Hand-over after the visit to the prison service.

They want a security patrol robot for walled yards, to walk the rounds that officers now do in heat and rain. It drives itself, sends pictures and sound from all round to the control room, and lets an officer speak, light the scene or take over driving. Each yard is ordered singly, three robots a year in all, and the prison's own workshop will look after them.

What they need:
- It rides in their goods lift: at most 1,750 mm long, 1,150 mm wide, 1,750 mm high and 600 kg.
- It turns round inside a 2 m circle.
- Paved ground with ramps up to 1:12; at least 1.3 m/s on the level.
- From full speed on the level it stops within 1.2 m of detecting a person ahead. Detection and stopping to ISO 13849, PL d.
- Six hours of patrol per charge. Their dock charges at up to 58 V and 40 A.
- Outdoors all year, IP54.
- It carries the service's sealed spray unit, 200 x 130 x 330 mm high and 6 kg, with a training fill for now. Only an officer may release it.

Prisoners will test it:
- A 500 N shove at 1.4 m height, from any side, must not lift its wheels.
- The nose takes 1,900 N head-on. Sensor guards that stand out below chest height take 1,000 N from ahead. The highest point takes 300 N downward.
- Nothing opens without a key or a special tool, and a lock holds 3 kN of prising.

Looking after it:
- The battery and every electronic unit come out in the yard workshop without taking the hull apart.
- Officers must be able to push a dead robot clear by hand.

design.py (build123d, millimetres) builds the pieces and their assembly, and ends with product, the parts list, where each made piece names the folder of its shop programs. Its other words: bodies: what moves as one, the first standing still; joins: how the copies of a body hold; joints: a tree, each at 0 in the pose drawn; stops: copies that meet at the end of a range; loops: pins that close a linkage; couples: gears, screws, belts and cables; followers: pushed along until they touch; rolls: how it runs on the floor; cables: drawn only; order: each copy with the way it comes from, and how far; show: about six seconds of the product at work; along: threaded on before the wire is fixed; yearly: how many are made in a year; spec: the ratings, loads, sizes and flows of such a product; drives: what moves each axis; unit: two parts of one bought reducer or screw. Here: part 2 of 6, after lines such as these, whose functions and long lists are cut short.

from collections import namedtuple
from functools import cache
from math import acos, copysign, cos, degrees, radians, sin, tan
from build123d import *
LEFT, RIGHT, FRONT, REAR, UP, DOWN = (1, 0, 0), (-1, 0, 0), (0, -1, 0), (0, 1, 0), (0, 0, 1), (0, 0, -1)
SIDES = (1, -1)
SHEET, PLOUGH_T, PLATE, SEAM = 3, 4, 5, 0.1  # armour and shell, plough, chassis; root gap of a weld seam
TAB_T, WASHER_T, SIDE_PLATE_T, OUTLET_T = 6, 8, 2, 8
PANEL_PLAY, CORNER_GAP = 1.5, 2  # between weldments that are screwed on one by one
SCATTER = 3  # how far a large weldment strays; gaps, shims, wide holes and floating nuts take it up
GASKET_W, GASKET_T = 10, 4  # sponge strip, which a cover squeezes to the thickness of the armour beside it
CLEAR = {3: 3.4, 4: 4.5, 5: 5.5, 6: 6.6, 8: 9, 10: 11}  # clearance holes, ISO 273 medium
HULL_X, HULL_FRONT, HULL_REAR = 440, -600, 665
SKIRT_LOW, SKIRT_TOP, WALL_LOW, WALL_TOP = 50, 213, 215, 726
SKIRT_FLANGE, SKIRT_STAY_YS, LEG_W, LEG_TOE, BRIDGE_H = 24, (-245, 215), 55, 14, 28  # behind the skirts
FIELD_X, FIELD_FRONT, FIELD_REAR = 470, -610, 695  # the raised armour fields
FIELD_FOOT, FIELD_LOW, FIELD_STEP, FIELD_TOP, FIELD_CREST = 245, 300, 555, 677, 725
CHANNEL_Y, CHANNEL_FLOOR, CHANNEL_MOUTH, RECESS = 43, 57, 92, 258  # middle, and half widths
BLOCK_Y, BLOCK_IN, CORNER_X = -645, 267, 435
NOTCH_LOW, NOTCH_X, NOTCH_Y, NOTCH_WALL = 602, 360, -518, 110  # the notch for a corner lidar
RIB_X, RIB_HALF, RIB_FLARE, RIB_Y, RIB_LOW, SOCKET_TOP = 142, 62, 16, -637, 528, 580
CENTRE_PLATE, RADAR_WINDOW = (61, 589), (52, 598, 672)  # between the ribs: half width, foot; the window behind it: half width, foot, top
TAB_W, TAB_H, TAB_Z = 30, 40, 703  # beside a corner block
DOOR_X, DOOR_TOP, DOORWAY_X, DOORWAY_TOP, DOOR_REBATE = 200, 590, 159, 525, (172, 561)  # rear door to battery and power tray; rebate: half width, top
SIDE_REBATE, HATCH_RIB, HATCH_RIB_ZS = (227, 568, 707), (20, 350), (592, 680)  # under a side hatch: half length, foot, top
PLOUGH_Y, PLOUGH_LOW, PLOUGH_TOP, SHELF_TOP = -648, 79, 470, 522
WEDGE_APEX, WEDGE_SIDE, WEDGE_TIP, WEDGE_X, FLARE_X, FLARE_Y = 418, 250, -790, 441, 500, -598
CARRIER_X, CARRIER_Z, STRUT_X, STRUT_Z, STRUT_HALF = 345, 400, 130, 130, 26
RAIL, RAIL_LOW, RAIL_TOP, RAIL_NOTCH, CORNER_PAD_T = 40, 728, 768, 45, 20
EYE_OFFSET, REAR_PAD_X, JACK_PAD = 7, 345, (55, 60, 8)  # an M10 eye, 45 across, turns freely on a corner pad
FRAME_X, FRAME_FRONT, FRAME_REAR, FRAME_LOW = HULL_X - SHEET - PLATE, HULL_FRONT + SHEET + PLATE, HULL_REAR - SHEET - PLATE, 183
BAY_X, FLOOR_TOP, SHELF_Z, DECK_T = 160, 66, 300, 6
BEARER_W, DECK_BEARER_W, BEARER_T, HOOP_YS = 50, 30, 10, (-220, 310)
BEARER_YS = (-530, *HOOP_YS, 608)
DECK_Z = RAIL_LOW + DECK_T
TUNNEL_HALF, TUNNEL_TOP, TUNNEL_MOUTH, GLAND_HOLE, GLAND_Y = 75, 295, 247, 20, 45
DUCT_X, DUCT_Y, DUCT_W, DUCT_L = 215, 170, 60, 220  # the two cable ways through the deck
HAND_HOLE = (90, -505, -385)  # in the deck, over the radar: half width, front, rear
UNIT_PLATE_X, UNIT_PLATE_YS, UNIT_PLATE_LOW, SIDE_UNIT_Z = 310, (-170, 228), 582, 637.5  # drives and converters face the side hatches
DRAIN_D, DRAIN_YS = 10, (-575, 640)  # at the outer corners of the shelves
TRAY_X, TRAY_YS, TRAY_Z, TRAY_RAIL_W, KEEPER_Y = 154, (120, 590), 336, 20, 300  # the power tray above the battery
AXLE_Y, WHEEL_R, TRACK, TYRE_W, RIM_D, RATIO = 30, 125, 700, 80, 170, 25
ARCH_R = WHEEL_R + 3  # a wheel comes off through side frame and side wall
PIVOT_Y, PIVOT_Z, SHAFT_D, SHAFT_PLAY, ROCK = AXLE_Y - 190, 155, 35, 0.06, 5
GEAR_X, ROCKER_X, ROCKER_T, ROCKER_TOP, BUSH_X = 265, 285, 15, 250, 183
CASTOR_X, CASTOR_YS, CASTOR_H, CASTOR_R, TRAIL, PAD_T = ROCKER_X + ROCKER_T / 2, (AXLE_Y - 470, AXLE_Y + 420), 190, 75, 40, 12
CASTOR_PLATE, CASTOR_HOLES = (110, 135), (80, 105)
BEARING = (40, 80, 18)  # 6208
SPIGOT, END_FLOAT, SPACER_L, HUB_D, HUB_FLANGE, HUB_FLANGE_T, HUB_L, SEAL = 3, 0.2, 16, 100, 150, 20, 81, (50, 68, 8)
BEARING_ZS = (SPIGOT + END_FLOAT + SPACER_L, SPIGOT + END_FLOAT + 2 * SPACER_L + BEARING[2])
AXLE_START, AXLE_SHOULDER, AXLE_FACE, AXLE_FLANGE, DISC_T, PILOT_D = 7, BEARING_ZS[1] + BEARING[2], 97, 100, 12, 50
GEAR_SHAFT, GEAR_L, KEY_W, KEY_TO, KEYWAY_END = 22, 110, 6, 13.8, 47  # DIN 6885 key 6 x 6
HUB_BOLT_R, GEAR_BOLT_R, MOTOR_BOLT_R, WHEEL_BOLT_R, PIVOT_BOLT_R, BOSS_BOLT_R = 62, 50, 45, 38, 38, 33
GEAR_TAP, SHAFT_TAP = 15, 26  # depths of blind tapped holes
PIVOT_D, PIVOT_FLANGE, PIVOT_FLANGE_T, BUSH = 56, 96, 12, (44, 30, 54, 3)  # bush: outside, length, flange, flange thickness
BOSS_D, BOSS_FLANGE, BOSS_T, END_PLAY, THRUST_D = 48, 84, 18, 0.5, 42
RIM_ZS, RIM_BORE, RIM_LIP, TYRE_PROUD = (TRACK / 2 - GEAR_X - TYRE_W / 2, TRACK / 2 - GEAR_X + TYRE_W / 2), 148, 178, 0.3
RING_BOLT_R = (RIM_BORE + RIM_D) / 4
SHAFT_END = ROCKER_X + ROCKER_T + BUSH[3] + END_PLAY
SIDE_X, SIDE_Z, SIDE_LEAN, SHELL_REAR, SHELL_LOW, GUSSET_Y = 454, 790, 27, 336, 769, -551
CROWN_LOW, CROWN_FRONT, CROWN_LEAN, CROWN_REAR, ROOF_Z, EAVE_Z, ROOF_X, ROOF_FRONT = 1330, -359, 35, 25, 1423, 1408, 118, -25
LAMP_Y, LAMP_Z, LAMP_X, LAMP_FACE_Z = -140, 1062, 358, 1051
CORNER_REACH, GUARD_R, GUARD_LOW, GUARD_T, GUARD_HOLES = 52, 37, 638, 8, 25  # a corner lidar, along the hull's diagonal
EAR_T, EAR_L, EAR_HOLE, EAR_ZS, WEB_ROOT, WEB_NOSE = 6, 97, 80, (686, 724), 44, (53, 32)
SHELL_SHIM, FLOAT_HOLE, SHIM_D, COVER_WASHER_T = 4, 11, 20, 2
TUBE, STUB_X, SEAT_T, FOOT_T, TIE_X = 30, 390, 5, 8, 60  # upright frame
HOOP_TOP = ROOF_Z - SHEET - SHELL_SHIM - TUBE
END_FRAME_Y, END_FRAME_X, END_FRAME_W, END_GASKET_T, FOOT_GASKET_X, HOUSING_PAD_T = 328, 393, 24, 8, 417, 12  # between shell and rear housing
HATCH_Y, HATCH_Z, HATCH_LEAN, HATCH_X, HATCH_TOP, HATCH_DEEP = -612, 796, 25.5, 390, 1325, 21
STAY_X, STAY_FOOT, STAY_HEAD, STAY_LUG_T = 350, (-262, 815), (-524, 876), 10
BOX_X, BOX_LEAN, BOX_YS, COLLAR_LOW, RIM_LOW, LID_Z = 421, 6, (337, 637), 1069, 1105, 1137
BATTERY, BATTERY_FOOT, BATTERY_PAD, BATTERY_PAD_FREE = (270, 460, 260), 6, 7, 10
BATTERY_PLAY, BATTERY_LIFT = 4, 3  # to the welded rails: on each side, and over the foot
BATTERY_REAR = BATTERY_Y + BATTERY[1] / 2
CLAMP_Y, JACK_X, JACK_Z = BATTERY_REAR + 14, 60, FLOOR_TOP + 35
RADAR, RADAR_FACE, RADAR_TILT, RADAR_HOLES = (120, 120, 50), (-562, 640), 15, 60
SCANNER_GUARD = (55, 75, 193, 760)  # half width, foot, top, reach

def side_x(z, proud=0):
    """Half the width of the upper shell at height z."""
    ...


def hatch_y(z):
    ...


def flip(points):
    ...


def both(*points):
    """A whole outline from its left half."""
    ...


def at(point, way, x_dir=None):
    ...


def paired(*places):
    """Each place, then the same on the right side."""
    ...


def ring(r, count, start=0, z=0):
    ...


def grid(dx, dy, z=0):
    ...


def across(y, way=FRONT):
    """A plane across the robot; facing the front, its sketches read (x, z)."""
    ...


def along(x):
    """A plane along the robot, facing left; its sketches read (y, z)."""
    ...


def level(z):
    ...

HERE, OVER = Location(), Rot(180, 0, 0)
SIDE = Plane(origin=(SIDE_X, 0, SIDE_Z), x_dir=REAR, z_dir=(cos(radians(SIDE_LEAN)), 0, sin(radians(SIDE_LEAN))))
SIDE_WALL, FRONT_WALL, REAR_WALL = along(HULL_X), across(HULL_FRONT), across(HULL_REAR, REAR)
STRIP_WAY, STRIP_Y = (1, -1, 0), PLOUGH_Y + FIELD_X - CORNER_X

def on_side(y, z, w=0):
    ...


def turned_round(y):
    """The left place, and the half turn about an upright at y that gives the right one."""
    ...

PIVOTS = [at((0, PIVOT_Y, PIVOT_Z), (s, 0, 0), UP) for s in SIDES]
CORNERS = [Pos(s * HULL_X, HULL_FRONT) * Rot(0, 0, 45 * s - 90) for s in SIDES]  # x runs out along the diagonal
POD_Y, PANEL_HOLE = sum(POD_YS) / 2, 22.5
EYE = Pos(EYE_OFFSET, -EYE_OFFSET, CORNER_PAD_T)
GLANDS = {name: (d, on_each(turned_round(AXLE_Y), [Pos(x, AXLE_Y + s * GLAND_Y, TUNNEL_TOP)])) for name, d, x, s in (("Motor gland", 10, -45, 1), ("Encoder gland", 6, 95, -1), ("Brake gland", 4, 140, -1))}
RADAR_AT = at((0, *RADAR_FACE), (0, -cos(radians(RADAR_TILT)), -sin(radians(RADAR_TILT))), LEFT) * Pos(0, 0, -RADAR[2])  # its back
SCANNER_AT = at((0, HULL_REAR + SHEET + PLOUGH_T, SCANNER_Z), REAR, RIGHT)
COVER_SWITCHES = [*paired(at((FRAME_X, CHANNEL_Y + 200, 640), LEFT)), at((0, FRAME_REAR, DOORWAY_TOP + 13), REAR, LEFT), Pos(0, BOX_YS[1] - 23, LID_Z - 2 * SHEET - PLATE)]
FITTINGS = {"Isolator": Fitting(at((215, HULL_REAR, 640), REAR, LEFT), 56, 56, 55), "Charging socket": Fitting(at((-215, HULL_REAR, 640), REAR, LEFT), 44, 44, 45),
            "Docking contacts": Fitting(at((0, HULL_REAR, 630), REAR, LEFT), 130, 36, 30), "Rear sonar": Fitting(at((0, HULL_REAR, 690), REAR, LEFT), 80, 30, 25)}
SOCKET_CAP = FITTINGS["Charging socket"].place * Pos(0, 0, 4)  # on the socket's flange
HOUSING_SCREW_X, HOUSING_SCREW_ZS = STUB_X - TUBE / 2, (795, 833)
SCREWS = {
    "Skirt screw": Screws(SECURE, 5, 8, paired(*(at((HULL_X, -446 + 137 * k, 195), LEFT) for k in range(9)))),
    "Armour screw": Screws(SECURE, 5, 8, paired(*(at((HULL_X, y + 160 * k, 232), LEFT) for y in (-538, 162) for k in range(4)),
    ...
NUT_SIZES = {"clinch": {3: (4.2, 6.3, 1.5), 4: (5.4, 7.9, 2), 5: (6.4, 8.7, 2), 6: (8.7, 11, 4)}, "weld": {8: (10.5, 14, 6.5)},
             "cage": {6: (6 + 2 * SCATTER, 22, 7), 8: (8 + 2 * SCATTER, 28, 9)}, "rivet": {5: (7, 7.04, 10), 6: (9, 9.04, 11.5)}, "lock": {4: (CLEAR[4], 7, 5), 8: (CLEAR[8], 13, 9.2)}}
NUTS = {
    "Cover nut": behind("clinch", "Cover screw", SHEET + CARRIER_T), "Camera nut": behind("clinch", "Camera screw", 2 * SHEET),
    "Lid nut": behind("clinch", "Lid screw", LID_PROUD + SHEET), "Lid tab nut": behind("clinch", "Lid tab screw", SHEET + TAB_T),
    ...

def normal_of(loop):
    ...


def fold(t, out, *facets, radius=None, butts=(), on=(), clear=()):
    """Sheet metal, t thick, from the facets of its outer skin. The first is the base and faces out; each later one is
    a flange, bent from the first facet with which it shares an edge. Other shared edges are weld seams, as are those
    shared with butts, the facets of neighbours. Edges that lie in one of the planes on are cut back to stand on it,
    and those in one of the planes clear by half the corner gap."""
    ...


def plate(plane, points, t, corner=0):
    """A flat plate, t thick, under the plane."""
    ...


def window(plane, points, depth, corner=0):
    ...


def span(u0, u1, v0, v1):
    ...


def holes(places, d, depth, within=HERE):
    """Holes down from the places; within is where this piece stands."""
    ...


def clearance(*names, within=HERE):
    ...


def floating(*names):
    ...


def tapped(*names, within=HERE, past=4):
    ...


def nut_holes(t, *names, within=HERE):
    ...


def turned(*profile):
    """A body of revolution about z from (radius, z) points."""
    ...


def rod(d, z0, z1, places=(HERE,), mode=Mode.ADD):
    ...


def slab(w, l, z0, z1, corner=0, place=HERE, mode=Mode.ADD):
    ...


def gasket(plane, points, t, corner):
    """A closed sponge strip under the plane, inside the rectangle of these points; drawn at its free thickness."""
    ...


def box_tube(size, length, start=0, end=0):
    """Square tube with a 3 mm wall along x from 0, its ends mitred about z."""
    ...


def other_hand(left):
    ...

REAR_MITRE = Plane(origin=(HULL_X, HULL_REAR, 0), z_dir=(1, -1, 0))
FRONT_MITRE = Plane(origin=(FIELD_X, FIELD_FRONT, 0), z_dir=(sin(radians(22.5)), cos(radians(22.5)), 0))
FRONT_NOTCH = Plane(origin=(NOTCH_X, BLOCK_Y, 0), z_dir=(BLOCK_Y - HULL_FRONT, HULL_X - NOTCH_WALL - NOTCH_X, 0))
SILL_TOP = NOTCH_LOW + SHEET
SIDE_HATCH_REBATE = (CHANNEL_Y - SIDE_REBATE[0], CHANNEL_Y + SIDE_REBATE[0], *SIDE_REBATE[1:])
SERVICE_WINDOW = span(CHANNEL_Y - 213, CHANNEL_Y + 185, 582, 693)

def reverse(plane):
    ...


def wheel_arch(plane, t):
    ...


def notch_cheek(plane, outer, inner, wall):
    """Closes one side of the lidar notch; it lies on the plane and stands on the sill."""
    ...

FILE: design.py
def make_block_notch_cheek():
    with BuildPart() as part:
        notch_cheek(FRONT_NOTCH, (NOTCH_X, BLOCK_Y), (HULL_X - NOTCH_WALL, HULL_FRONT), FRONT_WALL)
    return part.part


def make_notch_sill():
    with BuildPart() as part:
        plate(level(SILL_TOP), [(NOTCH_X + 0.5, BLOCK_Y), (CORNER_X, BLOCK_Y), (FIELD_X, FIELD_FRONT), (FIELD_X, NOTCH_Y - 2), (HULL_X + PANEL_PLAY, HULL_FRONT + NOTCH_WALL - 3.5),
                                (HULL_X + PANEL_PLAY, HULL_FRONT), (HULL_X - NOTCH_WALL + 0.5, HULL_FRONT)], SHEET)
    return part.part


def make_side_hatch():
    with BuildPart() as part:
        plate(SIDE_WALL.offset(SHEET), span(CHANNEL_Y - RECESS + 6, CHANNEL_Y + RECESS - 6, FIELD_STEP + 3, WALL_TOP - 2), SHEET, 4)
        clearance("Side hatch screw")
    return part.part


def make_side_hatch_rib():
    """Keeps the hatch's long edges down on the gasket."""
    with BuildPart() as part:
        slab(*HATCH_RIB, 0, SHEET, 2)
    return part.part


def make_side_hatch_gasket():
    y0, y1, z0, z1 = SIDE_HATCH_REBATE
    with BuildPart() as part:
        gasket(SIDE_WALL.offset(GASKET_T - SHEET), span(y0 + 1, y1 - 1, z0 + 1, z1 - 1), GASKET_T, 14)
    return part.part


def make_arch_cover():
    """Screwed behind a skirt, it shuts the wheel arch."""
    frame = SIDE_WALL.offset(-SHEET)
    with BuildPart() as part:
        rod(2 * (ARCH_R - PANEL_PLAY), -PLATE, 0, [frame.location * Pos(AXLE_Y, WHEEL_R)])
        split(bisect_by=level(FRAME_LOW))
        tapped("Skirt screw")
    return part.part


@cache
def make_side_skirt_left():
    y0, y1, inner = HULL_FRONT, HULL_REAR + SHEET, HULL_X - SKIRT_FLANGE
    face = [(HULL_X, y, z) for y, z in span(y0, y1, SKIRT_LOW, SKIRT_TOP)]
    with BuildPart() as part:
        fold(SHEET, LEFT, face, [*face[:2], (inner, y1 - 1.5 * SKIRT_FLANGE, SKIRT_LOW), (inner, y0 + 1.5 * SKIRT_FLANGE, SKIRT_LOW)])  # the flange carries a kick to the stays and the end frames' legs
        clearance("Skirt screw")
    return part.part


def make_side_skirt_right():
    return other_hand(make_side_skirt_left())


CORNER_CABLE_X, CORNER_CABLE_Z, CORNER_CABLE_D, CENTRE_HOLE = HULL_X - 24, 655, 5, 16
CORNER_CABLES = paired(at((CORNER_CABLE_X, HULL_FRONT, CORNER_CABLE_Z), FRONT))


def make_front_wall():
    with BuildPart() as part:
        plate(FRONT_WALL, span(SHEET + PANEL_PLAY - HULL_X, HULL_X - SHEET - PANEL_PLAY, WALL_LOW, WALL_TOP), SHEET)
        clearance("Front wall screw", "Block screw", "Lidar bracket screw")
        holes(CORNER_CABLES, 17, SHEET)
        window(FRONT_WALL, span(-RADAR_WINDOW[0], *RADAR_WINDOW), SHEET, 10)
    return part.part


def make_centre_plate():
    """Black polycarbonate, bonded on between the ribs: the radar looks through it."""
    half, foot = CENTRE_PLATE
    with BuildPart() as part:
        plate(FRONT_WALL.offset(SHEET), span(-half, half, foot, WALL_TOP), SHEET)
        holes([SCREWS["Front wall screw"].places[0] * Pos(0, 0, SHEET)], CENTRE_HOLE, SHEET)
    return part.part


@cache
def make_corner_block_left():
    low = PLOUGH_TOP + SCATTER
    face = [(BLOCK_IN, BLOCK_Y, low), (CORNER_X, BLOCK_Y, low), (CORNER_X, BLOCK_Y, NOTCH_LOW), (NOTCH_X, BLOCK_Y, NOTCH_LOW), (NOTCH_X, BLOCK_Y, FIELD_TOP), (BLOCK_IN, BLOCK_Y, FIELD_TOP)]
    strip = [face[1], face[2], (FIELD_X, FIELD_FRONT, NOTCH_LOW), (FIELD_X, FIELD_FRONT, low)]
    top = [face[4], face[5], (BLOCK_IN, HULL_FRONT, FIELD_CREST), (HULL_X - NOTCH_WALL, HULL_FRONT, FIELD_CREST)]
    inner = [face[0], face[5], top[2], (BLOCK_IN, HULL_FRONT, low)]
    with BuildPart() as part:
        fold(SHEET, FRONT, face, strip, top, inner, on=[FRONT_WALL, FRONT_NOTCH], clear=[reverse(FRONT_MITRE)])
    return part.part


def make_corner_block_right():
    return other_hand(make_corner_block_left())


def make_block_tab():
    with BuildPart() as part:
        slab(TAB_W, TAB_H, 0, SHEET, 2)
        rod(CLEAR[8], 0, SHEET, mode=Mode.SUBTRACT)
    return part.part


def rib_section(proud):
    """Half widths of a lower rib at its front and at the wall, and the y of its front."""
    slope = RIB_FLARE / (HULL_FRONT - RIB_Y)
    half = RIB_HALF + proud * ((1 + slope**2) ** 0.5 - slope)
    return half, half + slope * (HULL_FRONT - RIB_Y + proud), RIB_Y - proud


def make_lower_rib():
    half, root, y = rib_section(0)
    flank = [(half, y, RIB_LOW), (half, y, WALL_TOP), (root, HULL_FRONT, WALL_TOP), (root, HULL_FRONT, RIB_LOW)]
    with BuildPart() as part:
        fold(SHEET, FRONT, both(*flank[:2]), flank, flip(flank), both(*flank[1:3]), on=[FRONT_WALL])
        nut_holes(SHEET, "Rib nut", within=Pos(RIB_X, 0))
    return part.part


def make_rear_wall():
    with BuildPart() as part:
        edge = HULL_X - SHEET - PANEL_PLAY
        plate(across(HULL_REAR - SHEET), both(DOOR_REBATE, (DOOR_REBATE[0], WALL_LOW), (edge, WALL_LOW), (edge, WALL_TOP)), SHEET, 2)
        for s in SIDES:  # behind the rear blocks
            window(across(HULL_REAR - SHEET), span(s * (BLOCK_IN + 20), s * (HULL_X - 25), 275, 695), SHEET, 25)
        clearance("Rear wall screw", "Door screw")
        nut_holes(SHEET, "Fitting nut", "Socket cap nut")
        for f in FITTINGS.values():
            slab(f.width + 2, f.height + 2, -SHEET, 0, 4, f.place, Mode.SUBTRACT)
    return part.part


@cache
def make_rear_block_left():
    face = [(BLOCK_IN, FIELD_REAR, FIELD_LOW), (FIELD_X, FIELD_REAR, FIELD_LOW), (FIELD_X, FIELD_REAR, FIELD_TOP), (BLOCK_IN, FIELD_REAR, FIELD_TOP)]
    root = [(BLOCK_IN, HULL_REAR, FIELD_FOOT), (HULL_X, HULL_REAR, FIELD_FOOT), (HULL_X, HULL_REAR, FIELD_CREST), (BLOCK_IN, HULL_REAR, FIELD_CREST)]
    with BuildPart() as part:
        fold(SHEET, REAR, face, *([face[a], face[b], root[b], root[a]] for a, b in ((0, 1), (2, 3), (3, 0))), on=[REAR_WALL], clear=[reverse(REAR_MITRE)])
    return part.part


def make_rear_block_right():
    return other_hand(make_rear_block_left())


def make_rear_skirt():
    with BuildPart() as part:
        plate(across(HULL_REAR - SHEET), span(DOOR_REBATE[0], HULL_X - SHEET - PANEL_PLAY, SKIRT_LOW, SKIRT_TOP), SHEET, 3)
        clearance("Rear skirt screw", "Door screw")
    return part.part


def make_socket_cap():
    """Shuts the charging socket; it lies round the heads of the socket's own screws."""
    f = FITTINGS["Charging socket"]
    with BuildPart() as part:
        slab(f.width + 30, f.height + 14, 0, SHEET, 6)
        rod(9, 0, SHEET, [Pos(s * (f.width / 2 + 8), 0) for s in SIDES], Mode.SUBTRACT)
        clearance("Socket cap screw", within=SOCKET_CAP)
    return part.part


def scanner_holes():
    clearance("Scanner screw")
    holes([SCANNER_AT], 16, SHEET + PLOUGH_T)  # for its plug


def make_battery_door():
    """It seats on rear wall and skirts, and squeezes its gasket against the rear frame."""
    with BuildPart() as part:
        plate(across(HULL_REAR), span(-DOOR_X, DOOR_X, SKIRT_LOW, DOOR_TOP), SHEET, 3)
        clearance("Door screw")
        scanner_holes()
    return part.part


def make_scanner_guard():
    """Roof and floor for the rear scanner; its sides are open to the beam."""
    (x, *zs, reach), y = SCANNER_GUARD, HULL_REAR + SHEET
    with BuildPart() as part:
        fold(PLOUGH_T, FRONT, both(*((x, y, z) for z in zs)), *(both((x, y, z), (x, reach - 20, z), (x - 20, reach, z)) for z in zs))
        scanner_holes()
    return part.part


def make_door_gasket():
    """It is stuck on the door, and leaves the doorway with it."""
    x, top = (size - 1 for size in DOOR_REBATE)
    with BuildPart() as part:
        gasket(across(HULL_REAR - GASKET_T), span(-x, x, SKIRT_LOW + 2, top), GASKET_T, 3)
    return part.part


# ---------------------------------------------------------------- plough: 4 mm steel
# It is placed by its sockets on the ribs and by its tabs under the floor. Everywhere else it keeps a gap, shimmed at carriers and struts, and all ten nuts float

PLOUGH_FACE, PLOUGH_STRIP = across(PLOUGH_Y), Plane(origin=(CORNER_X, PLOUGH_Y, 0), z_dir=STRIP_WAY)
APEX, SHOULDER, TIP = Vector(0, PLOUGH_Y, WEDGE_APEX), Vector(CORNER_X, PLOUGH_Y, WEDGE_SIDE), Vector(0, WEDGE_TIP, PLOUGH_LOW)


def pierce(facet, point, way):
    """Where a line meets the plane of a facet."""
    n = normal_of([Vector(p) for p in facet])
    return Vector(point) + Vector(way) * ((Vector(facet[0]) - Vector(point)).dot(n) / Vector(way).dot(n))


TOE, HEEL = pierce([APEX, SHOULDER, TIP], (WEDGE_X, 0, PLOUGH_LOW), FRONT), Vector(FLARE_X, FLARE_Y, PLOUGH_LOW)
FLARE_TOP = pierce([SHOULDER, TOE, HEEL], (FIELD_X, STRIP_Y, 0), UP)
PLOUGH_BACK, STRUT_END = HULL_FRONT - SCATTER, FRAME_FRONT - PLATE - SCATTER
STUDS = [Pos(s * 452, -658, PLOUGH_LOW - PLOUGH_T) for s in SIDES]


def shelf_z(y):
    """The top of the plough's sloping shelf."""
    return PLOUGH_TOP + (y - PLOUGH_Y) * (SHELF_TOP - PLOUGH_TOP) / (HULL_FRONT - PLOUGH_Y)


def make_plough_plate():
    inner, y = BLOCK_IN - SCATTER, PLOUGH_BACK
    face = both(*((x, PLOUGH_Y, z) for x, z in ((CORNER_X, PLOUGH_LOW), (CORNER_X, PLOUGH_TOP), (inner + 4, PLOUGH_TOP), (inner + 4, PLOUGH_TOP - 8), (inner, PLOUGH_TOP - 8), (inner, PLOUGH_TOP))))
    strip = [face[0], face[1], (FIELD_X, STRIP_Y, PLOUGH_TOP), (FIELD_X, STRIP_Y, PLOUGH_LOW)]
    with BuildPart() as part:
        fold(PLOUGH_T, FRONT, face, strip, flip(strip), both(face[5], (inner, y, shelf_z(y))), on=[across(y)])
        clearance("Plough screw")
    return part.part


def make_plough_wedge():
    main, flare = [APEX, SHOULDER, TOE, TIP], [SHOULDER, TOE, HEEL, FLARE_TOP]
    strips = [PLOUGH_STRIP, Plane(origin=(-CORNER_X, PLOUGH_Y, 0), z_dir=(-1, -1, 0))]
    with BuildPart() as part:
        fold(PLOUGH_T, FRONT, main, flip(main), flare, flip(flare), on=[PLOUGH_FACE, level(PLOUGH_LOW), *strips])
    return part.part


def make_plough_sole():
    with BuildPart() as part:
        half = [(TOE.X, TOE.Y), (FLARE_X, FLARE_Y), (FIELD_X - 6, STRIP_Y + 4), (CORNER_X - 6, PLOUGH_Y + 10)]
        plate(level(PLOUGH_LOW), [(0, WEDGE_TIP), *both(*half)], PLOUGH_T)
    return part.part


def make_rib_socket():
    (half, root, _), y, back = rib_section(SHEET + SCATTER), RIB_Y - SHEET, PLOUGH_BACK
    flank = [(half, y, shelf_z(y)), (half, y, SOCKET_TOP), (root, back, SOCKET_TOP), (root, back, shelf_z(back))]
    shelf = Plane(origin=(0, PLOUGH_Y, PLOUGH_TOP), z_dir=(0, PLOUGH_TOP - SHELF_TOP, HULL_FRONT - PLOUGH_Y))
    with BuildPart() as part:
        fold(SHEET, FRONT, both(*flank[:2]), flank, flip(flank), on=[shelf, across(back)])
        holes([p * Pos(0, 0, 1) for p in SCREWS["Rib screw"].places], CLEAR[6], 10, Pos(RIB_X, 0))
    return part.part


def make_plough_tongue():
    """Stands on the shelf between the sockets, before the front wall."""
    half = RIB_X - rib_section(SHEET + SCATTER)[1] - 0.5
    with BuildPart() as part:
        plate(across(PLOUGH_BACK - SHEET), span(-half, half, shelf_z(PLOUGH_BACK - SHEET), SOCKET_TOP + 6), SHEET)
    return part.part


def make_plough_carrier():
    y, reach, half = PLOUGH_Y + PLOUGH_T + SCATTER, 29, 55
    corner = CORNER_X - (PLOUGH_T + SCATTER) * tan(radians(22.5))
    path = [(corner, y), (CARRIER_X, y), (CARRIER_X, HULL_FRONT), (corner + reach, y + reach)]
    with BuildPart() as part:
        fold(PLATE, FRONT, *([(*path[a], CARRIER_Z - half), (*path[a], CARRIER_Z + half), (*path[b], CARRIER_Z + half), (*path[b], CARRIER_Z - half)] for a, b in ((0, 1), (1, 2), (0, 3))))
        for dz in SIDES:  # two rows, so that it serves either side
            for p in NUTS["Plough nut"].places[:2]:
                holes([Pos(0, 0, CARRIER_Z + 30 * dz - p.position.Z) * p], NUT_SIZES["cage"][8][0], PLATE)
    return part.part


STRUT_L = STRUT_END - PLATE - PLOUGH_Y - PLOUGH_T


def make_plough_strut():
    with BuildPart() as part:
        box_tube(RAIL, STRUT_L)
    return part.part


def make_strut_foot():
    """Bears on the front frame, through its shim."""
    with BuildPart() as part:
        plate(across(STRUT_END - PLATE), span(-STRUT_HALF, STRUT_HALF, FLOOR_TOP - PLATE, STRUT_Z + STRUT_HALF), PLATE, 2)
    return part.part


def make_strut_shim():
    with BuildPart() as part:
        plate(across(STRUT_END), span(-STRUT_HALF, STRUT_HALF, STRUT_Z - STRUT_HALF, STRUT_Z + STRUT_HALF), SCATTER, 2)
    return part.part


def make_strut_tab():
    """Reaches under the front floor, where it is bolted from below."""
    with BuildPart() as part:
        plate(level(FLOOR_TOP - PLATE), span(-STRUT_HALF, STRUT_HALF, STRUT_END - 2 * PLATE, FRAME_FRONT + 42), PLATE, 5)
        clearance("Strut bolt", within=Pos(STRUT_X, 0))
    return part.part


# ---------------------------------------------------------------- corner lidar brackets: welded steel; x runs out along the hull's diagonal

EAR_PLACES = [Pos(0, 0, sum(EAR_ZS) / 2) * at((0, 0, 0), (1, s, 0), (-1, s, 0)) for s in SIDES]
EAR_FACE = Plane(EAR_PLACES[0]).offset(EAR_T)
EAR_CORNER = EAR_T * 2**0.5
WEB_TOP = [(20, EAR_ZS[1]), (WEB_NOSE[0] - 2, 698), (WEB_NOSE[0], FIELD_TOP)]  # x, z
WEB = Plane(origin=(*WEB_NOSE, 0), z_dir=(WEB_ROOT - WEB_NOSE[1], WEB_NOSE[0] - EAR_CORNER + WEB_ROOT, 0))
GUARD_ROOT, GUARD_UNDER = (-WEB_ROOT, WEB_ROOT + 3), FIELD_TOP - GUARD_T


def on_web(x, z):
    return pierce([WEB.origin, WEB.origin + WEB.x_dir, WEB.origin + WEB.y_dir], (x, 0, z), REAR)


def across_web(*points):
    return [*points, *((x, -y, z) for x, y, z in map(tuple, points[::-1]))]


def make_guard_ear():
    with BuildPart() as part:
        slab(EAR_L, EAR_ZS[1] - EAR_ZS[0], 0, EAR_T, 3, Pos(EAR_L / 2, 0))
        rod(CLEAR[8], 0, EAR_T, [Pos(EAR_HOLE, 0)], Mode.SUBTRACT)
    return part.part


def make_guard_web():
    root = EAR_CORNER - WEB_ROOT
    with BuildPart() as part:
        fold(PLOUGH_T, WEB.z_dir, [on_web(x, z) for x, z in ((root, FIELD_TOP), (root, EAR_ZS[1] - SHEET), (WEB_TOP[0][0] - 4, EAR_ZS[1] - SHEET),
                                                             (WEB_TOP[1][0] - 5, WEB_TOP[1][1] - 2), (WEB_NOSE[0] - 4, FIELD_TOP))], on=[EAR_FACE])
    return part.part


def make_guard_roof():
    knee, brow, foot = (on_web(*p) for p in WEB_TOP)
    wing = EAR_CORNER + SEAM - WEB_ROOT + 8
    top = [*across_web((wing, WEB_ROOT - 8, EAR_ZS[1]), on_web(wing, EAR_ZS[1]), knee), (EAR_CORNER + SEAM, 0, EAR_ZS[1])]
    with BuildPart() as part:
        fold(SHEET, UP, top, across_web(knee, brow), across_web(brow, foot), on=[level(FIELD_TOP)])
    return part.part


def guard_outline(inset):
    """A round nose between two straight flanks; they meet without a crease."""
    reach = Vector(*GUARD_ROOT) - Vector(CORNER_REACH, 0)
    side = reach.normalized().rotate(Axis.Z, -degrees(acos(GUARD_R / reach.length)))
    root, tangent = Vector(*GUARD_ROOT) - side * inset, Vector(CORNER_REACH, 0) + side * (GUARD_R - inset)
    return [(root.X, root.Y), (tangent.X, tangent.Y), (CORNER_REACH + GUARD_R - inset, 0), (tangent.X, -tangent.Y), (root.X, -root.Y)]


def guard_edge(points):
    Line(*points[:2])
    ThreePointArc(*points[1:4])
    Line(*points[3:])


def make_guard_shelf():
    rim = guard_outline(0)
    with BuildPart() as part:
        with BuildSketch(level(GUARD_UNDER)):
            with BuildLine():
                guard_edge(rim)
                Polyline(rim[-1], (GUARD_ROOT[0], GUARD_ROOT[0] - 1), (1, 0), (GUARD_ROOT[0], 1 - GUARD_ROOT[0]), rim[0])
            make_face()
        extrude(amount=GUARD_T)
        clearance("Corner lidar screw", within=CORNERS[0])
    return part.part


def make_guard_band():
    """Rolled round the lidar and its cable; it ends short of the hull."""
    outer, inner = ([(Vector(*p[0]) + (Vector(*p[1]) - Vector(*p[0])).normalized() * 2), *p[1:4], (Vector(*p[4]) + (Vector(*p[3]) - Vector(*p[4])).normalized() * 2)]
                    for p in map(guard_outline, (0, SHEET)))
    with BuildPart() as part:
        with BuildSketch(level(GUARD_LOW)):
            with BuildLine():
                for points in (outer, inner):
                    guard_edge(points)
                for k in (0, -1):
                    Line(outer[k], inner[k])
            make_face()
        extrude(amount=GUARD_UNDER - GUARD_LOW)
    return part.part


# ---------------------------------------------------------------- chassis: welded steel plate but for the waist rail

RAIL_Z, BEARER_LOW, SHELF_LOW = RAIL_LOW + RAIL / 2, RAIL_LOW - BEARER_T, SHELF_Z - PLATE
RAIL_PLACES = [Pos(RAIL_NOTCH - HULL_X, HULL_FRONT + RAIL / 2, RAIL_Z), Pos(HULL_X - RAIL / 2, HULL_REAR - RAIL / 2, RAIL_Z) * Rot(0, 0, 180),
               *(at((s * (HULL_X - RAIL / 2), HULL_FRONT + RAIL_NOTCH, RAIL_Z), (0, 0, s), REAR) for s in SIDES)]
FRONT_RAIL_L, REAR_RAIL_L, SIDE_RAIL_L = 2 * (HULL_X - RAIL_NOTCH), 2 * HULL_X - RAIL, HULL_REAR - HULL_FRONT - RAIL / 2 - RAIL_NOTCH
SET_SCREW = at((-(SHAFT_D - SHAFT_PLAY) / 2 - 25, 0, BAY_X - BOSS_T / 2), RIGHT)  # it points down, at a hole in the floor
DRAINS = [*(at((s * SET_SCREW.position.Z, PIVOT_Y, FLOOR_TOP - PLATE), DOWN) for s in SIDES),  # in the floor, where they also pass the set screws' key
          *(at((s * (FRAME_X - 17), y, SHELF_LOW), DOWN) for s in SIDES for y in DRAIN_YS)]
LEG_X, LEG_LOW = HULL_X - SHEET - 0.5, SKIRT_LOW + SHEET + PLATE
LEG = [(FRAME_X - LEG_W, FRAME_LOW), (LEG_X - LEG_TOE, LEG_LOW), (LEG_X, LEG_LOW), (LEG_X, FRAME_LOW), (FRAME_X, FRAME_LOW)]  # it backs a skirt; the side frame stands on its shoulder


def make_front_rail():
    with BuildPart() as part:
        box_tube(RAIL, FRONT_RAIL_L)
        nut_holes(SHEET, "Hinge nut", within=RAIL_PLACES[0])
    return part.part


def make_rear_rail():
    with BuildPart() as part:
        box_tube(RAIL, REAR_RAIL_L, 45, -45)
        nut_holes(SHEET, "Housing nut", within=RAIL_PLACES[1])
    return part.part


def make_side_rail():
    with BuildPart() as part:
        box_tube(RAIL, SIDE_RAIL_L, 0, -45)
    return part.part


def make_corner_pad():
    """The step at a front corner of the waist rail, and a lug behind it: each takes an eye."""
    with BuildPart() as part:
        slab(RAIL_NOTCH, RAIL_NOTCH, 0, CORNER_PAD_T, 4)
        holes([EYE], 10, CORNER_PAD_T)
    return part.part


def make_rail_cap():
    """Shuts the ends of two rails above a corner pad."""
    half, zs = RAIL_NOTCH / 2, (CORNER_PAD_T, RAIL)
    path = [(-half, -half), (-half, half), (half, half)]
    with BuildPart() as part:
        fold(SHEET, RIGHT, *([(*a, zs[0]), (*a, zs[1]), (*b, zs[1]), (*b, zs[0])] for a, b in zip(path, path[1:])))
    return part.part


def make_chassis_wall():
    wall, arch = along(BAY_X + PLATE), TUNNEL_HALF - SHEET
    with BuildPart() as part:
        plate(wall, span(FRAME_FRONT, FRAME_REAR, FLOOR_TOP, BEARER_LOW), PLATE)
        window(wall, span(AXLE_Y - arch, AXLE_Y + arch, 0, TUNNEL_MOUTH), PLATE, 20)
        for y0, y1 in ((-540, -250), (-190, 270), (330, 610)):
            window(wall, span(y0, y1, SHELF_Z + 30, BEARER_LOW - 35), PLATE, 40)
        holes([PIVOTS[0] * Pos(0, 0, BAY_X + PLATE)], BOSS_D + 0.4, PLATE)
        clearance("Boss bolt")
    return part.part


def make_front_floor():
    with BuildPart() as part:
        plate(level(FLOOR_TOP), span(-BAY_X - PLATE, BAY_X + PLATE, FRAME_FRONT, AXLE_Y - TUNNEL_HALF + SHEET), PLATE)
        tapped("Belly screw")
        nut_holes(PLATE, "Strut nut")
        holes(DRAINS, DRAIN_D, PLATE)
    return part.part


def make_battery_floor():
    with BuildPart() as part:
        plate(level(FLOOR_TOP), span(-BAY_X - PLATE, BAY_X + PLATE, AXLE_Y + TUNNEL_HALF - SHEET, FRAME_REAR), PLATE)
        tapped("Belly screw")
        nut_holes(PLATE, "Clamp nut")
    return part.part


def make_battery_rail():
    """The battery's foot slides in under it, and its tapered end leads the case in between the two."""
    w = BAY_X - BATTERY[0] / 2 - BATTERY_PLAY
    with BuildPart() as part:
        plate(level(PLATE), [(0, -200), (0, 200), (8 - w, 200), (-w, 160), (-w, -160), (8 - w, -200)], PLATE, 2)
    return part.part


def make_tray_rail():
    with BuildPart() as part:
        plate(level(TRAY_Z - DECK_T), span(BAY_X - TRAY_RAIL_W, BAY_X, *TRAY_YS), PLATE, 2)
        tapped("Tray screw")
    return part.part


def make_tray_keeper():
    """The power tray slides in under it."""
    with BuildPart() as part:
        slab(TRAY_RAIL_W, 50, 0, PLATE, 2)
    return part.part


def make_power_tray():
    """With its two screws out and the leads unplugged, it is drawn out through the rear door."""
    with BuildPart() as part:
        plate(level(TRAY_Z), span(-TRAY_X, TRAY_X, *TRAY_YS), DECK_T, 10)
        window(level(TRAY_Z), span(-125, -50, TRAY_YS[0] + 25, 260), DECK_T, 15)
        clearance("Tray screw")
        tapped("Tray unit screw")
    return part.part


def make_motor_tunnel():
    front, rear = ((BAY_X, AXLE_Y + s * TUNNEL_HALF) for s in (-1, 1))
    with BuildPart() as part:
        fold(SHEET, UP, both((*front, TUNNEL_TOP), (*rear, TUNNEL_TOP)), both((*rear, TUNNEL_TOP), (*rear, FLOOR_TOP)))
        holes([place for _, places in GLANDS.values() for place in places], GLAND_HOLE, SHEET)
    return part.part


def make_tunnel_wall():
    with BuildPart() as part:
        plate(across(AXLE_Y - TUNNEL_HALF), span(-BAY_X, BAY_X, FLOOR_TOP, TUNNEL_TOP - SHEET), SHEET)
    return part.part


def make_belly_plate():
    with BuildPart() as part:
        plate(level(FLOOR_TOP - PLATE), span(-BAY_X, BAY_X, AXLE_Y - 110, AXLE_Y + 110), SHEET, 8)
        clearance("Belly screw")
    return part.part


def make_side_frame():
    frame = along(FRAME_X + PLATE)
    with BuildPart() as part:
        plate(frame, span(FRAME_FRONT - PLATE, FRAME_REAR + PLATE, FRAME_LOW, RAIL_LOW), PLATE)
        window(frame, SERVICE_WINDOW, PLATE, 15)
        wheel_arch(frame, PLATE)
        for end, near, hatch in ((-555, -25, -225), (620, 111, 311)):
            window(frame, [(end, 325), (near, 325), (near, 540), (hatch, 540), (hatch, 685), (end, 685)], PLATE, 25)
        window(frame, span(CHANNEL_Y - 28, CHANNEL_Y + 28, 325, 510), PLATE, 20)
        holes([COVER_SWITCHES[0] * Pos(0, 0, PLATE)], 10, PLATE)
        tapped("Skirt screw", "Armour screw", "Side hatch screw")
        nut_holes(PLATE, "Lidar bracket nut")
    return part.part


def end_frame(plane, apron, low):
    plate(plane, both((apron, low), (apron, FRAME_LOW), *LEG, (FRAME_X, RAIL_LOW)), PLATE)


def make_front_frame():
    frame = across(FRAME_FRONT - PLATE)
    with BuildPart() as part:
        end_frame(frame, BAY_X + PLATE, FLOOR_TOP - PLATE)
        for x0, x1 in ((-370, -200), (-125, 125), (200, 370)):
            window(frame, span(x0, x1, 325, 675), PLATE, 30)
        nut_holes(PLATE, "Front wall nut", "Block nut", "Lidar bracket nut")
        holes(CORNER_CABLES, 16, 10)
    return part.part


def make_rear_frame():
    frame = across(FRAME_REAR)
    with BuildPart() as part:
        end_frame(frame, DOOR_X, SKIRT_LOW)
        window(frame, span(-DOORWAY_X, DOORWAY_X, FLOOR_TOP - 1, DOORWAY_TOP), PLATE, 3)  # its sill lies under the battery's way
        window(frame, span(-135, 135, 600, 712), PLATE, 10)
        for s in SIDES:
            window(frame, [(s * x, z) for x, z in ((275, 325), (400, 325), (400, 682), (171, 682), (171, 600), (275, 600))], PLATE, 10)
        holes([COVER_SWITCHES[2] * Pos(0, 0, PLATE)], 10, PLATE)
        tapped("Rear wall screw", "Rear skirt screw", "Door screw")
    return part.part


def shelf(s):
    plate(level(SHELF_Z), span(s * (BAY_X + PLATE), s * FRAME_X, FRAME_FRONT, FRAME_REAR), PLATE)
    nut_holes(PLATE, "Buffer nut")
    holes(DRAINS, DRAIN_D, PLATE)


def make_left_shelf():
    with BuildPart() as part:
        shelf(1)
    return part.part


def make_right_shelf():
    with BuildPart() as part:
        shelf(-1)
    return part.part


def make_skirt_stay():
    """A rib under the shelf, from the chassis wall over the rocker and down behind the skirt."""
    x, low = BAY_X + PLATE, SHELF_LOW - BRIDGE_H
    with BuildPart() as part:
        plate(across(-PLATE / 2), [(x, SHELF_LOW), (x, low), (ROCKER_X + 2 * ROCKER_T, low), *LEG, (FRAME_X, SHELF_LOW)], PLATE)
    return part.part

def make_jack_pad():
    """In the corner of side frame and stay."""
    with BuildPart() as part:
        slab(*JACK_PAD[:2], -JACK_PAD[2], 0, 3)
    return part.part


def make_radar_tab():
    """Hangs from the front deck bearer."""
    half, back = RADAR_HOLES / 2 + 12, RADAR_AT * Pos(0, 0, -PLATE)
    with BuildPart() as part:
        plate(Plane(RADAR_AT), span(-half, half, -half, (BEARER_LOW - back.position.Z) / cos(radians(RADAR_TILT))), PLATE, 3)
        clearance("Radar screw")
    return part.part


def bearer(width):
    slab(2 * FRAME_X, width, BEARER_LOW, RAIL_LOW)


def make_deck_bearer():
    with BuildPart() as part:
        bearer(DECK_BEARER_W)
        tapped("Deck screw", within=Pos(0, BEARER_YS[0]))
    return part.part


def make_frame_bearer():
    with BuildPart() as part:
        bearer(BEARER_W)
        tapped("Frame bolt", within=Pos(0, HOOP_YS[0]))
    return part.part


def make_castor_pad():
    with BuildPart() as part:
        slab(*CASTOR_PLATE, 0, PAD_T, 10)
        holes(grid(*CASTOR_HOLES, PAD_T), 10, PAD_T)
    return part.part


def make_stool_web():
    """Two of these hang a rear castor's pad under the shelf."""
    low, half = CASTOR_H + PAD_T, CASTOR_PLATE[0] / 2 - 8
    with BuildPart() as part:
        plate(across(-PLATE / 2), [(-half, low), (half, low), (115, SHELF_LOW), (-115, SHELF_LOW)], PLATE)
    return part.part


def make_deck():
    x, y0, y1 = HULL_X - RAIL - 2, HULL_FRONT + RAIL + 2, HULL_REAR - RAIL - 2
    with BuildPart() as part:
        plate(level(DECK_Z), span(-x, x, y0, y1), DECK_T, 10)
        for s in SIDES:
            slab(DUCT_W, DUCT_L, 0, DECK_T, 25, Pos(s * DUCT_X, DUCT_Y, RAIL_LOW), Mode.SUBTRACT)
        window(level(DECK_Z), span(-HAND_HOLE[0], *HAND_HOLE), DECK_T, 25)
        clearance("Deck screw", "Frame bolt")
        tapped("Control unit screw", "Spray unit screw", "Saddle screw")
    return part.part


def make_unit_plate():
    """Welded under the deck, which takes their heat, it holds a drive and a converter with their screws and plugs toward the side hatch."""
    with BuildPart() as part:
        plate(along(UNIT_PLATE_X), span(*UNIT_PLATE_YS, UNIT_PLATE_LOW, RAIL_LOW), DECK_T, 3)
        tapped("Side unit screw")
    return part.part


def make_battery_clamp():
    """Its two jack screws push the pressure plate, and the battery into its pad, with about 2 kN."""
    with BuildPart() as part:
        fold(PLATE, FRONT, both((120, CLAMP_Y, JACK_Z + 22), (120, CLAMP_Y, FLOOR_TOP)), both((120, CLAMP_Y, FLOOR_TOP), (120, CLAMP_Y + 62, FLOOR_TOP)))
        clearance("Clamp bolt")
        nut_holes(PLATE, "Jack nut")
    return part.part


def make_pressure_plate():
    with BuildPart() as part:
        plate(across(BATTERY_REAR), span(-100, 100, FLOOR_TOP, JACK_Z + 40), PLATE, 5)
    return part.part


# ---------------------------------------------------------------- rockers and wheel hubs

ROCKER_SHIFT = Pos(-2 * ROCKER_X - ROCKER_T, 0)
EDGE = 0.5  # lead-in chamfers


def make_rocker_plate():
    side, pad = along(ROCKER_X + ROCKER_T), CASTOR_H + PAD_T
    nose, tail = CASTOR_YS[0] - 60, AXLE_Y + 77
    with BuildPart() as part:
        plate(side, [(nose, pad), (nose + 135, pad), (PIVOT_Y - 45, PIVOT_Z - 48), (AXLE_Y - 55, WHEEL_R - 70), (tail, WHEEL_R - 70), (tail, ROCKER_TOP), (nose + 30, ROCKER_TOP)], ROCKER_T, 10)
        window(side, [(nose + 160, ROCKER_TOP - 28), (PIVOT_Y - 55, PIVOT_Z - 10), (PIVOT_Y - 55, ROCKER_TOP - 28)], ROCKER_T, 10)
        holes([side.location * Pos(AXLE_Y, WHEEL_R)], HUB_D, ROCKER_T)
        holes([side.location * Pos(PIVOT_Y, PIVOT_Z)], PIVOT_D, ROCKER_T)
        tapped("Hub bolt", "Pivot bolt")
    return part.part


def make_rocker_gusset():
    with BuildPart() as part:
        plate(across(-PLATE / 2), [(0, 0), (38, 0), (38, 6), (6, 40), (0, 40)], PLATE)
    return part.part


def make_hub_housing():
    bore, lip = BEARING[1] / 2 - 0.01, SEAL[1] / 2
    flange, body = HUB_FLANGE / 2, HUB_D / 2 - 0.03
    with BuildPart() as part:
        turned((bore + EDGE, 0), (flange - 1, 0), (flange, 1), (flange, HUB_FLANGE_T), (body, HUB_FLANGE_T), (body, HUB_L - 1), (body - 1, HUB_L),
               (lip + EDGE, HUB_L), (lip, HUB_L - EDGE), (lip, AXLE_SHOULDER), (bore, AXLE_SHOULDER), (bore, EDGE))
        rod(CLEAR[10], 0, HUB_FLANGE_T, ring(HUB_BOLT_R, 4, 45), Mode.SUBTRACT)
        rod(6, 0, GEAR_TAP, ring(GEAR_BOLT_R, 4), Mode.SUBTRACT)
    return part.part


def make_bearing_spacer():
    outer, inner = BEARING[1] / 2 - 0.1, 34
    with BuildPart() as part:
        turned((inner, 0), (outer - EDGE, 0), (outer, EDGE), (outer, SPACER_L - EDGE), (outer - EDGE, SPACER_L), (inner, SPACER_L))
    return part.part


def make_inner_spacer():
    """The axle's nut clamps both inner rings against it, so that the balls carry none of its force."""
    outer, inner = 25.5, BEARING[0] / 2 + 0.1
    with BuildPart() as part:
        turned((inner, 0), (outer - EDGE, 0), (outer, EDGE), (outer, SPACER_L - EDGE), (outer - EDGE, SPACER_L), (inner, SPACER_L))
    return part.part


AXLE_RELIEF = (BEARING_ZS[0] - 2, BEARING_ZS[0] + 1, 37.6)  # behind the M40 x 1.5 thread: from, to, diameter


def make_wheel_axle():
    """Hollow and flanged: it runs in the hub bearings and takes the gearbox's keyed shaft."""
    thread, journal, land, flange, pilot = BEARING[0] / 2, BEARING[0] / 2 + 0.005, SEAL[0] / 2, AXLE_FLANGE / 2, PILOT_D / 2 - 0.03
    (r0, r1, relief), back, end, bore = AXLE_RELIEF, AXLE_FACE - DISC_T, AXLE_FACE + 10, GEAR_SHAFT / 2
    with BuildPart() as part:
        turned((bore + EDGE, AXLE_START), (thread - 1.2, AXLE_START), (thread, AXLE_START + 1.2), (thread, r0), (relief / 2, r0), (relief / 2, r1), (journal, r1), (journal, AXLE_SHOULDER),
               (land - 1, AXLE_SHOULDER), (land, AXLE_SHOULDER + 2), (land, back), (flange, back), (flange, AXLE_FACE), (pilot, AXLE_FACE), (pilot, end - 1), (pilot - 1, end),
               (15, end), (15, KEYWAY_END), (bore, KEYWAY_END), (bore, AXLE_START + EDGE))
        slab(KEY_TO, KEY_W, AXLE_START, KEYWAY_END, place=Pos(KEY_TO / 2, 0), mode=Mode.SUBTRACT)
        rod(8, back, AXLE_FACE, ring(WHEEL_BOLT_R, 6), Mode.SUBTRACT)
    return part.part


RING_TAP = 13


def make_wheel_rim():
    """Dished, so that the outer hub bearing lies inside the tyre."""
    z0, z1, seat, lip, inner, pilot, face = RIM_ZS[0] + TYRE_PROUD, RIM_ZS[1], RIM_D / 2 + 0.04, RIM_LIP / 2, RIM_BORE / 2, PILOT_D / 2, AXLE_FACE + DISC_T
    with BuildPart() as part:
        turned((inner, z0), (seat - 1, z0), (seat, z0 + 2), (seat, z1), (lip, z1), (lip, z1 + PLATE), (inner, z1 + PLATE),
               (inner, face), (pilot, face), (pilot, AXLE_FACE + EDGE), (pilot + EDGE, AXLE_FACE), (inner, AXLE_FACE))
        rod(CLEAR[8], AXLE_FACE, face, ring(WHEEL_BOLT_R, 6), Mode.SUBTRACT)
        rod(5, z0, z0 + RING_TAP, ring(RING_BOLT_R, 6), Mode.SUBTRACT)
    return part.part


def make_tyre_ring():
    """Clamps the tyre's steel band, which stands proud of the seat, against the rim's lip."""
    with BuildPart() as part:
        rod(RIM_LIP, 0, PLATE)
        rod(RIM_BORE - 6, 0, PLATE, mode=Mode.SUBTRACT)
        rod(CLEAR[5], 0, PLATE, ring(RING_BOLT_R, 6), Mode.SUBTRACT)
    return part.part


def make_pivot_housing():
    z0, z1, body, flange, bore = BUSH_X + BUSH[3], ROCKER_X + ROCKER_T, PIVOT_D / 2 - 0.03, PIVOT_FLANGE / 2, BUSH[0] / 2
    with BuildPart() as part:
        turned((bore + EDGE, z0), (body - 1, z0), (body, z0 + 1), (body, ROCKER_X - PIVOT_FLANGE_T), (flange, ROCKER_X - PIVOT_FLANGE_T), (flange, ROCKER_X), (body, ROCKER_X), (body, z1 - 1), (body - 1, z1),
               (bore + EDGE, z1), (bore, z1 - EDGE), (bore, z0 + EDGE))
        rod(CLEAR[8], ROCKER_X - PIVOT_FLANGE_T, ROCKER_X, ring(PIVOT_BOLT_R, 4, 45), Mode.SUBTRACT)
    return part.part


def make_shaft_boss():
    """Holds the rocker shaft in a chassis wall, on a short land that lets it stand 0.4 degrees off line; its nose is the rocker's inner thrust face."""
    z0, z1, step = BAY_X - BOSS_T, BUSH_X - END_PLAY, BAY_X + PLATE + 3
    spigot, nose, flange, bore, relief = BOSS_D / 2, THRUST_D / 2, BOSS_FLANGE / 2, SHAFT_D / 2 + 0.04, SHAFT_D / 2 + 0.4
    with BuildPart() as part:
        turned((bore + EDGE, z0), (flange - 1, z0), (flange, z0 + 1), (flange, BAY_X), (spigot, BAY_X), (spigot, step - 1), (spigot - 1, step), (nose, step), (nose, z1 - EDGE), (nose - EDGE, z1),
               (relief + EDGE, z1), (relief, z1 - EDGE), (relief, BAY_X + 1), (bore, BAY_X), (bore, z0 + EDGE))
        rod(8, z0, BAY_X, ring(BOSS_BOLT_R, 4, 45), Mode.SUBTRACT)
        holes([SET_SCREW], 8, 28)
    return part.part


def make_rocker_shaft():
    r = (SHAFT_D - SHAFT_PLAY) / 2
    with BuildPart() as part:
        turned((0, -SHAFT_END), (r - 1, -SHAFT_END), (r, 1 - SHAFT_END), (r, SHAFT_END - 1), (r - 1, SHAFT_END), (0, SHAFT_END))
        holes([end * Pos(0, 0, SHAFT_END) for end in (HERE, OVER)], 10, SHAFT_TAP)
    return part.part


def make_shaft_washer():
    with BuildPart() as part:
        rod(THRUST_D, 0, WASHER_T)
        rod(CLEAR[10], 0, WASHER_T, mode=Mode.SUBTRACT)
    return part.part


# ---------------------------------------------------------------- upright frame: 30 mm steel tube

HOOP_IN = SHEET + SHELL_SHIM + SEAT_T + TUBE / 2  # from the shell's skin to the middle of a leg
STUB_AT = Vector(STUB_X - TUBE / 2, 0, DECK_Z + FOOT_T)
HOOP_KNEE = Vector(STUB_AT.X, 0, SIDE_Z + (side_x(SIDE_Z, -HOOP_IN) - STUB_AT.X) / tan(radians(SIDE_LEAN)))
HOOP_HEAD = Vector(side_x(HOOP_TOP - TUBE / 2, -HOOP_IN), 0, HOOP_TOP - TUBE / 2)
HOOP_SIDES = [Pos(0, y) * turn for y in HOOP_YS for turn in turned_round(0)]
STUB_PLACE, LEG_PLACE, HEAD_PLACE = at(STUB_AT, FRONT, UP), at(HOOP_KNEE, FRONT, HOOP_HEAD - HOOP_KNEE), at(HOOP_HEAD, FRONT, RIGHT)
STUB_L, LEG_L, HEAD_L, TIE_L = (HOOP_KNEE - STUB_AT).length, (HOOP_HEAD - HOOP_KNEE).length, 2 * HOOP_HEAD.X, HOOP_YS[1] - HOOP_YS[0] + TUBE
KNEE_MITRE, HEAD_MITRE = SIDE_LEAN / 2, (90 - SIDE_LEAN) / 2
TIE_PLACES = [Pos(s * TIE_X, HOOP_YS[0] - TUBE / 2, HOOP_TOP + TUBE / 2) * Rot(0, 0, 90) for s in SIDES]
SEAT = SIDE.offset(-SHEET - SHELL_SHIM)


def make_hoop_foot():
    with BuildPart() as part:
        plate(level(DECK_Z + FOOT_T), span(250, STUB_X + 7, -BEARER_W / 2, BEARER_W / 2), FOOT_T, 6)
        clearance("Frame bolt", within=HOOP_SIDES[0])
    return part.part


def make_hoop_stub():
    with BuildPart() as part:
        box_tube(TUBE, STUB_L, 0, -KNEE_MITRE)
    return part.part


def make_housing_pad():
    """On a rear stub; the rear housing is screwed against it."""
    with BuildPart() as part:
        plate(across(BOX_YS[0] - HOUSING_PAD_T), span(HOUSING_SCREW_X - 11, HOUSING_SCREW_X + 11, HOUSING_SCREW_ZS[0] - 15, HOUSING_SCREW_ZS[1] + 15), HOUSING_PAD_T, 3)
        tapped("Housing front screw")
    return part.part


def make_hoop_leg():
    with BuildPart() as part:
        box_tube(TUBE, LEG_L, KNEE_MITRE, -HEAD_MITRE)
    return part.part


def make_hoop_head():
    with BuildPart() as part:
        box_tube(TUBE, HEAD_L, HEAD_MITRE, -HEAD_MITRE)
    return part.part


def make_roof_tie():
    with BuildPart() as part:
        box_tube(TUBE, TIE_L)
        nut_holes(SHEET, "Roof nut", within=TIE_PLACES[0])
    return part.part


def make_shell_seat():
    """The shell is screwed to this plate on the hoops' legs, over its shims."""
    rear = HOOP_YS[1] + 8
    with BuildPart() as part:
        plate(SEAT, [(-410, 36), (rear, 36), (rear, 395), (240, 395), (240, 255), (-340, 255)], SEAT_T, 8)
        window(SEAT, span(-185, 265, 68, 218), SEAT_T, 25)
        window(SEAT, [(-355, 68), (-255, 68), (-255, 218), (-308, 218)], SEAT_T, 15)
        tapped("Side plate screw", "Shell screw")
    return part.part


STAY_LUG = along(STAY_X + STAY_LUG_T)
STAY_PINS = paired(*(at((STAY_X, *end), RIGHT) for end in (STAY_FOOT, STAY_HEAD)))


def make_stay_foot_lug():
    with BuildPart() as part:
        plate(STAY_LUG, span(STAY_FOOT[0] - 14, HOOP_YS[0] + 8, STAY_FOOT[1] - 14, STAY_FOOT[1] + 14), STAY_LUG_T, 6)
        holes([STAY_PINS[0]], 6, STAY_LUG_T)
    return part.part


# ---------------------------------------------------------------- upper shell: 3 mm aluminium, welded

def on_slope(y, z, proud=0):
    return (side_x(z, proud), y, z)


SHELL_EDGE = HATCH_DEEP + 2  # how far the shell's front edge lies behind the hatch's face, along y
GUSSET_TOP = HATCH_Z + (GUSSET_Y - SHELL_EDGE - HATCH_Y) / tan(radians(HATCH_LEAN))
EAVE = [on_slope(ROOF_FRONT, EAVE_Z), on_slope(SHELL_REAR, EAVE_Z)]
ROOF_SLOPE = [(ROOF_X, ROOF_FRONT, ROOF_Z), (ROOF_X, SHELL_REAR, ROOF_Z), *EAVE[::-1]]
SIDE_PANEL = [on_slope(SHELL_REAR, SIDE_Z), on_slope(GUSSET_Y, SIDE_Z), on_slope(GUSSET_Y, GUSSET_TOP), on_slope(hatch_y(CROWN_LOW) + SHELL_EDGE, CROWN_LOW), on_slope(CROWN_REAR, CROWN_LOW), *EAVE]
STROBE_CABLE, LAMP_CABLE, ANTENNA_CABLE = on_side(POD_Y, 1126), on_side(LAMP_Y, LAMP_Z), on_side(POD_Y, 1195)


@cache
def make_side_panel_left():
    lip = [*SIDE_PANEL[:2], (HULL_X, GUSSET_Y, SHELL_LOW), (HULL_X, SHELL_REAR, SHELL_LOW)]
    with BuildPart() as part:
        fold(SHEET, SIDE.z_dir, SIDE_PANEL, lip, butts=[ROOF_SLOPE])
        floating("Side plate screw", "Shell screw")
        clearance("Strobe screw", "Side lamp screw")
        nut_holes(SHEET, "Bonding nut")
        holes([STROBE_CABLE, LAMP_CABLE], 12, SHEET)
        holes([ANTENNA_CABLE], 16, SHEET)
    return part.part


def make_side_panel_right():
    return other_hand(make_side_panel_left())
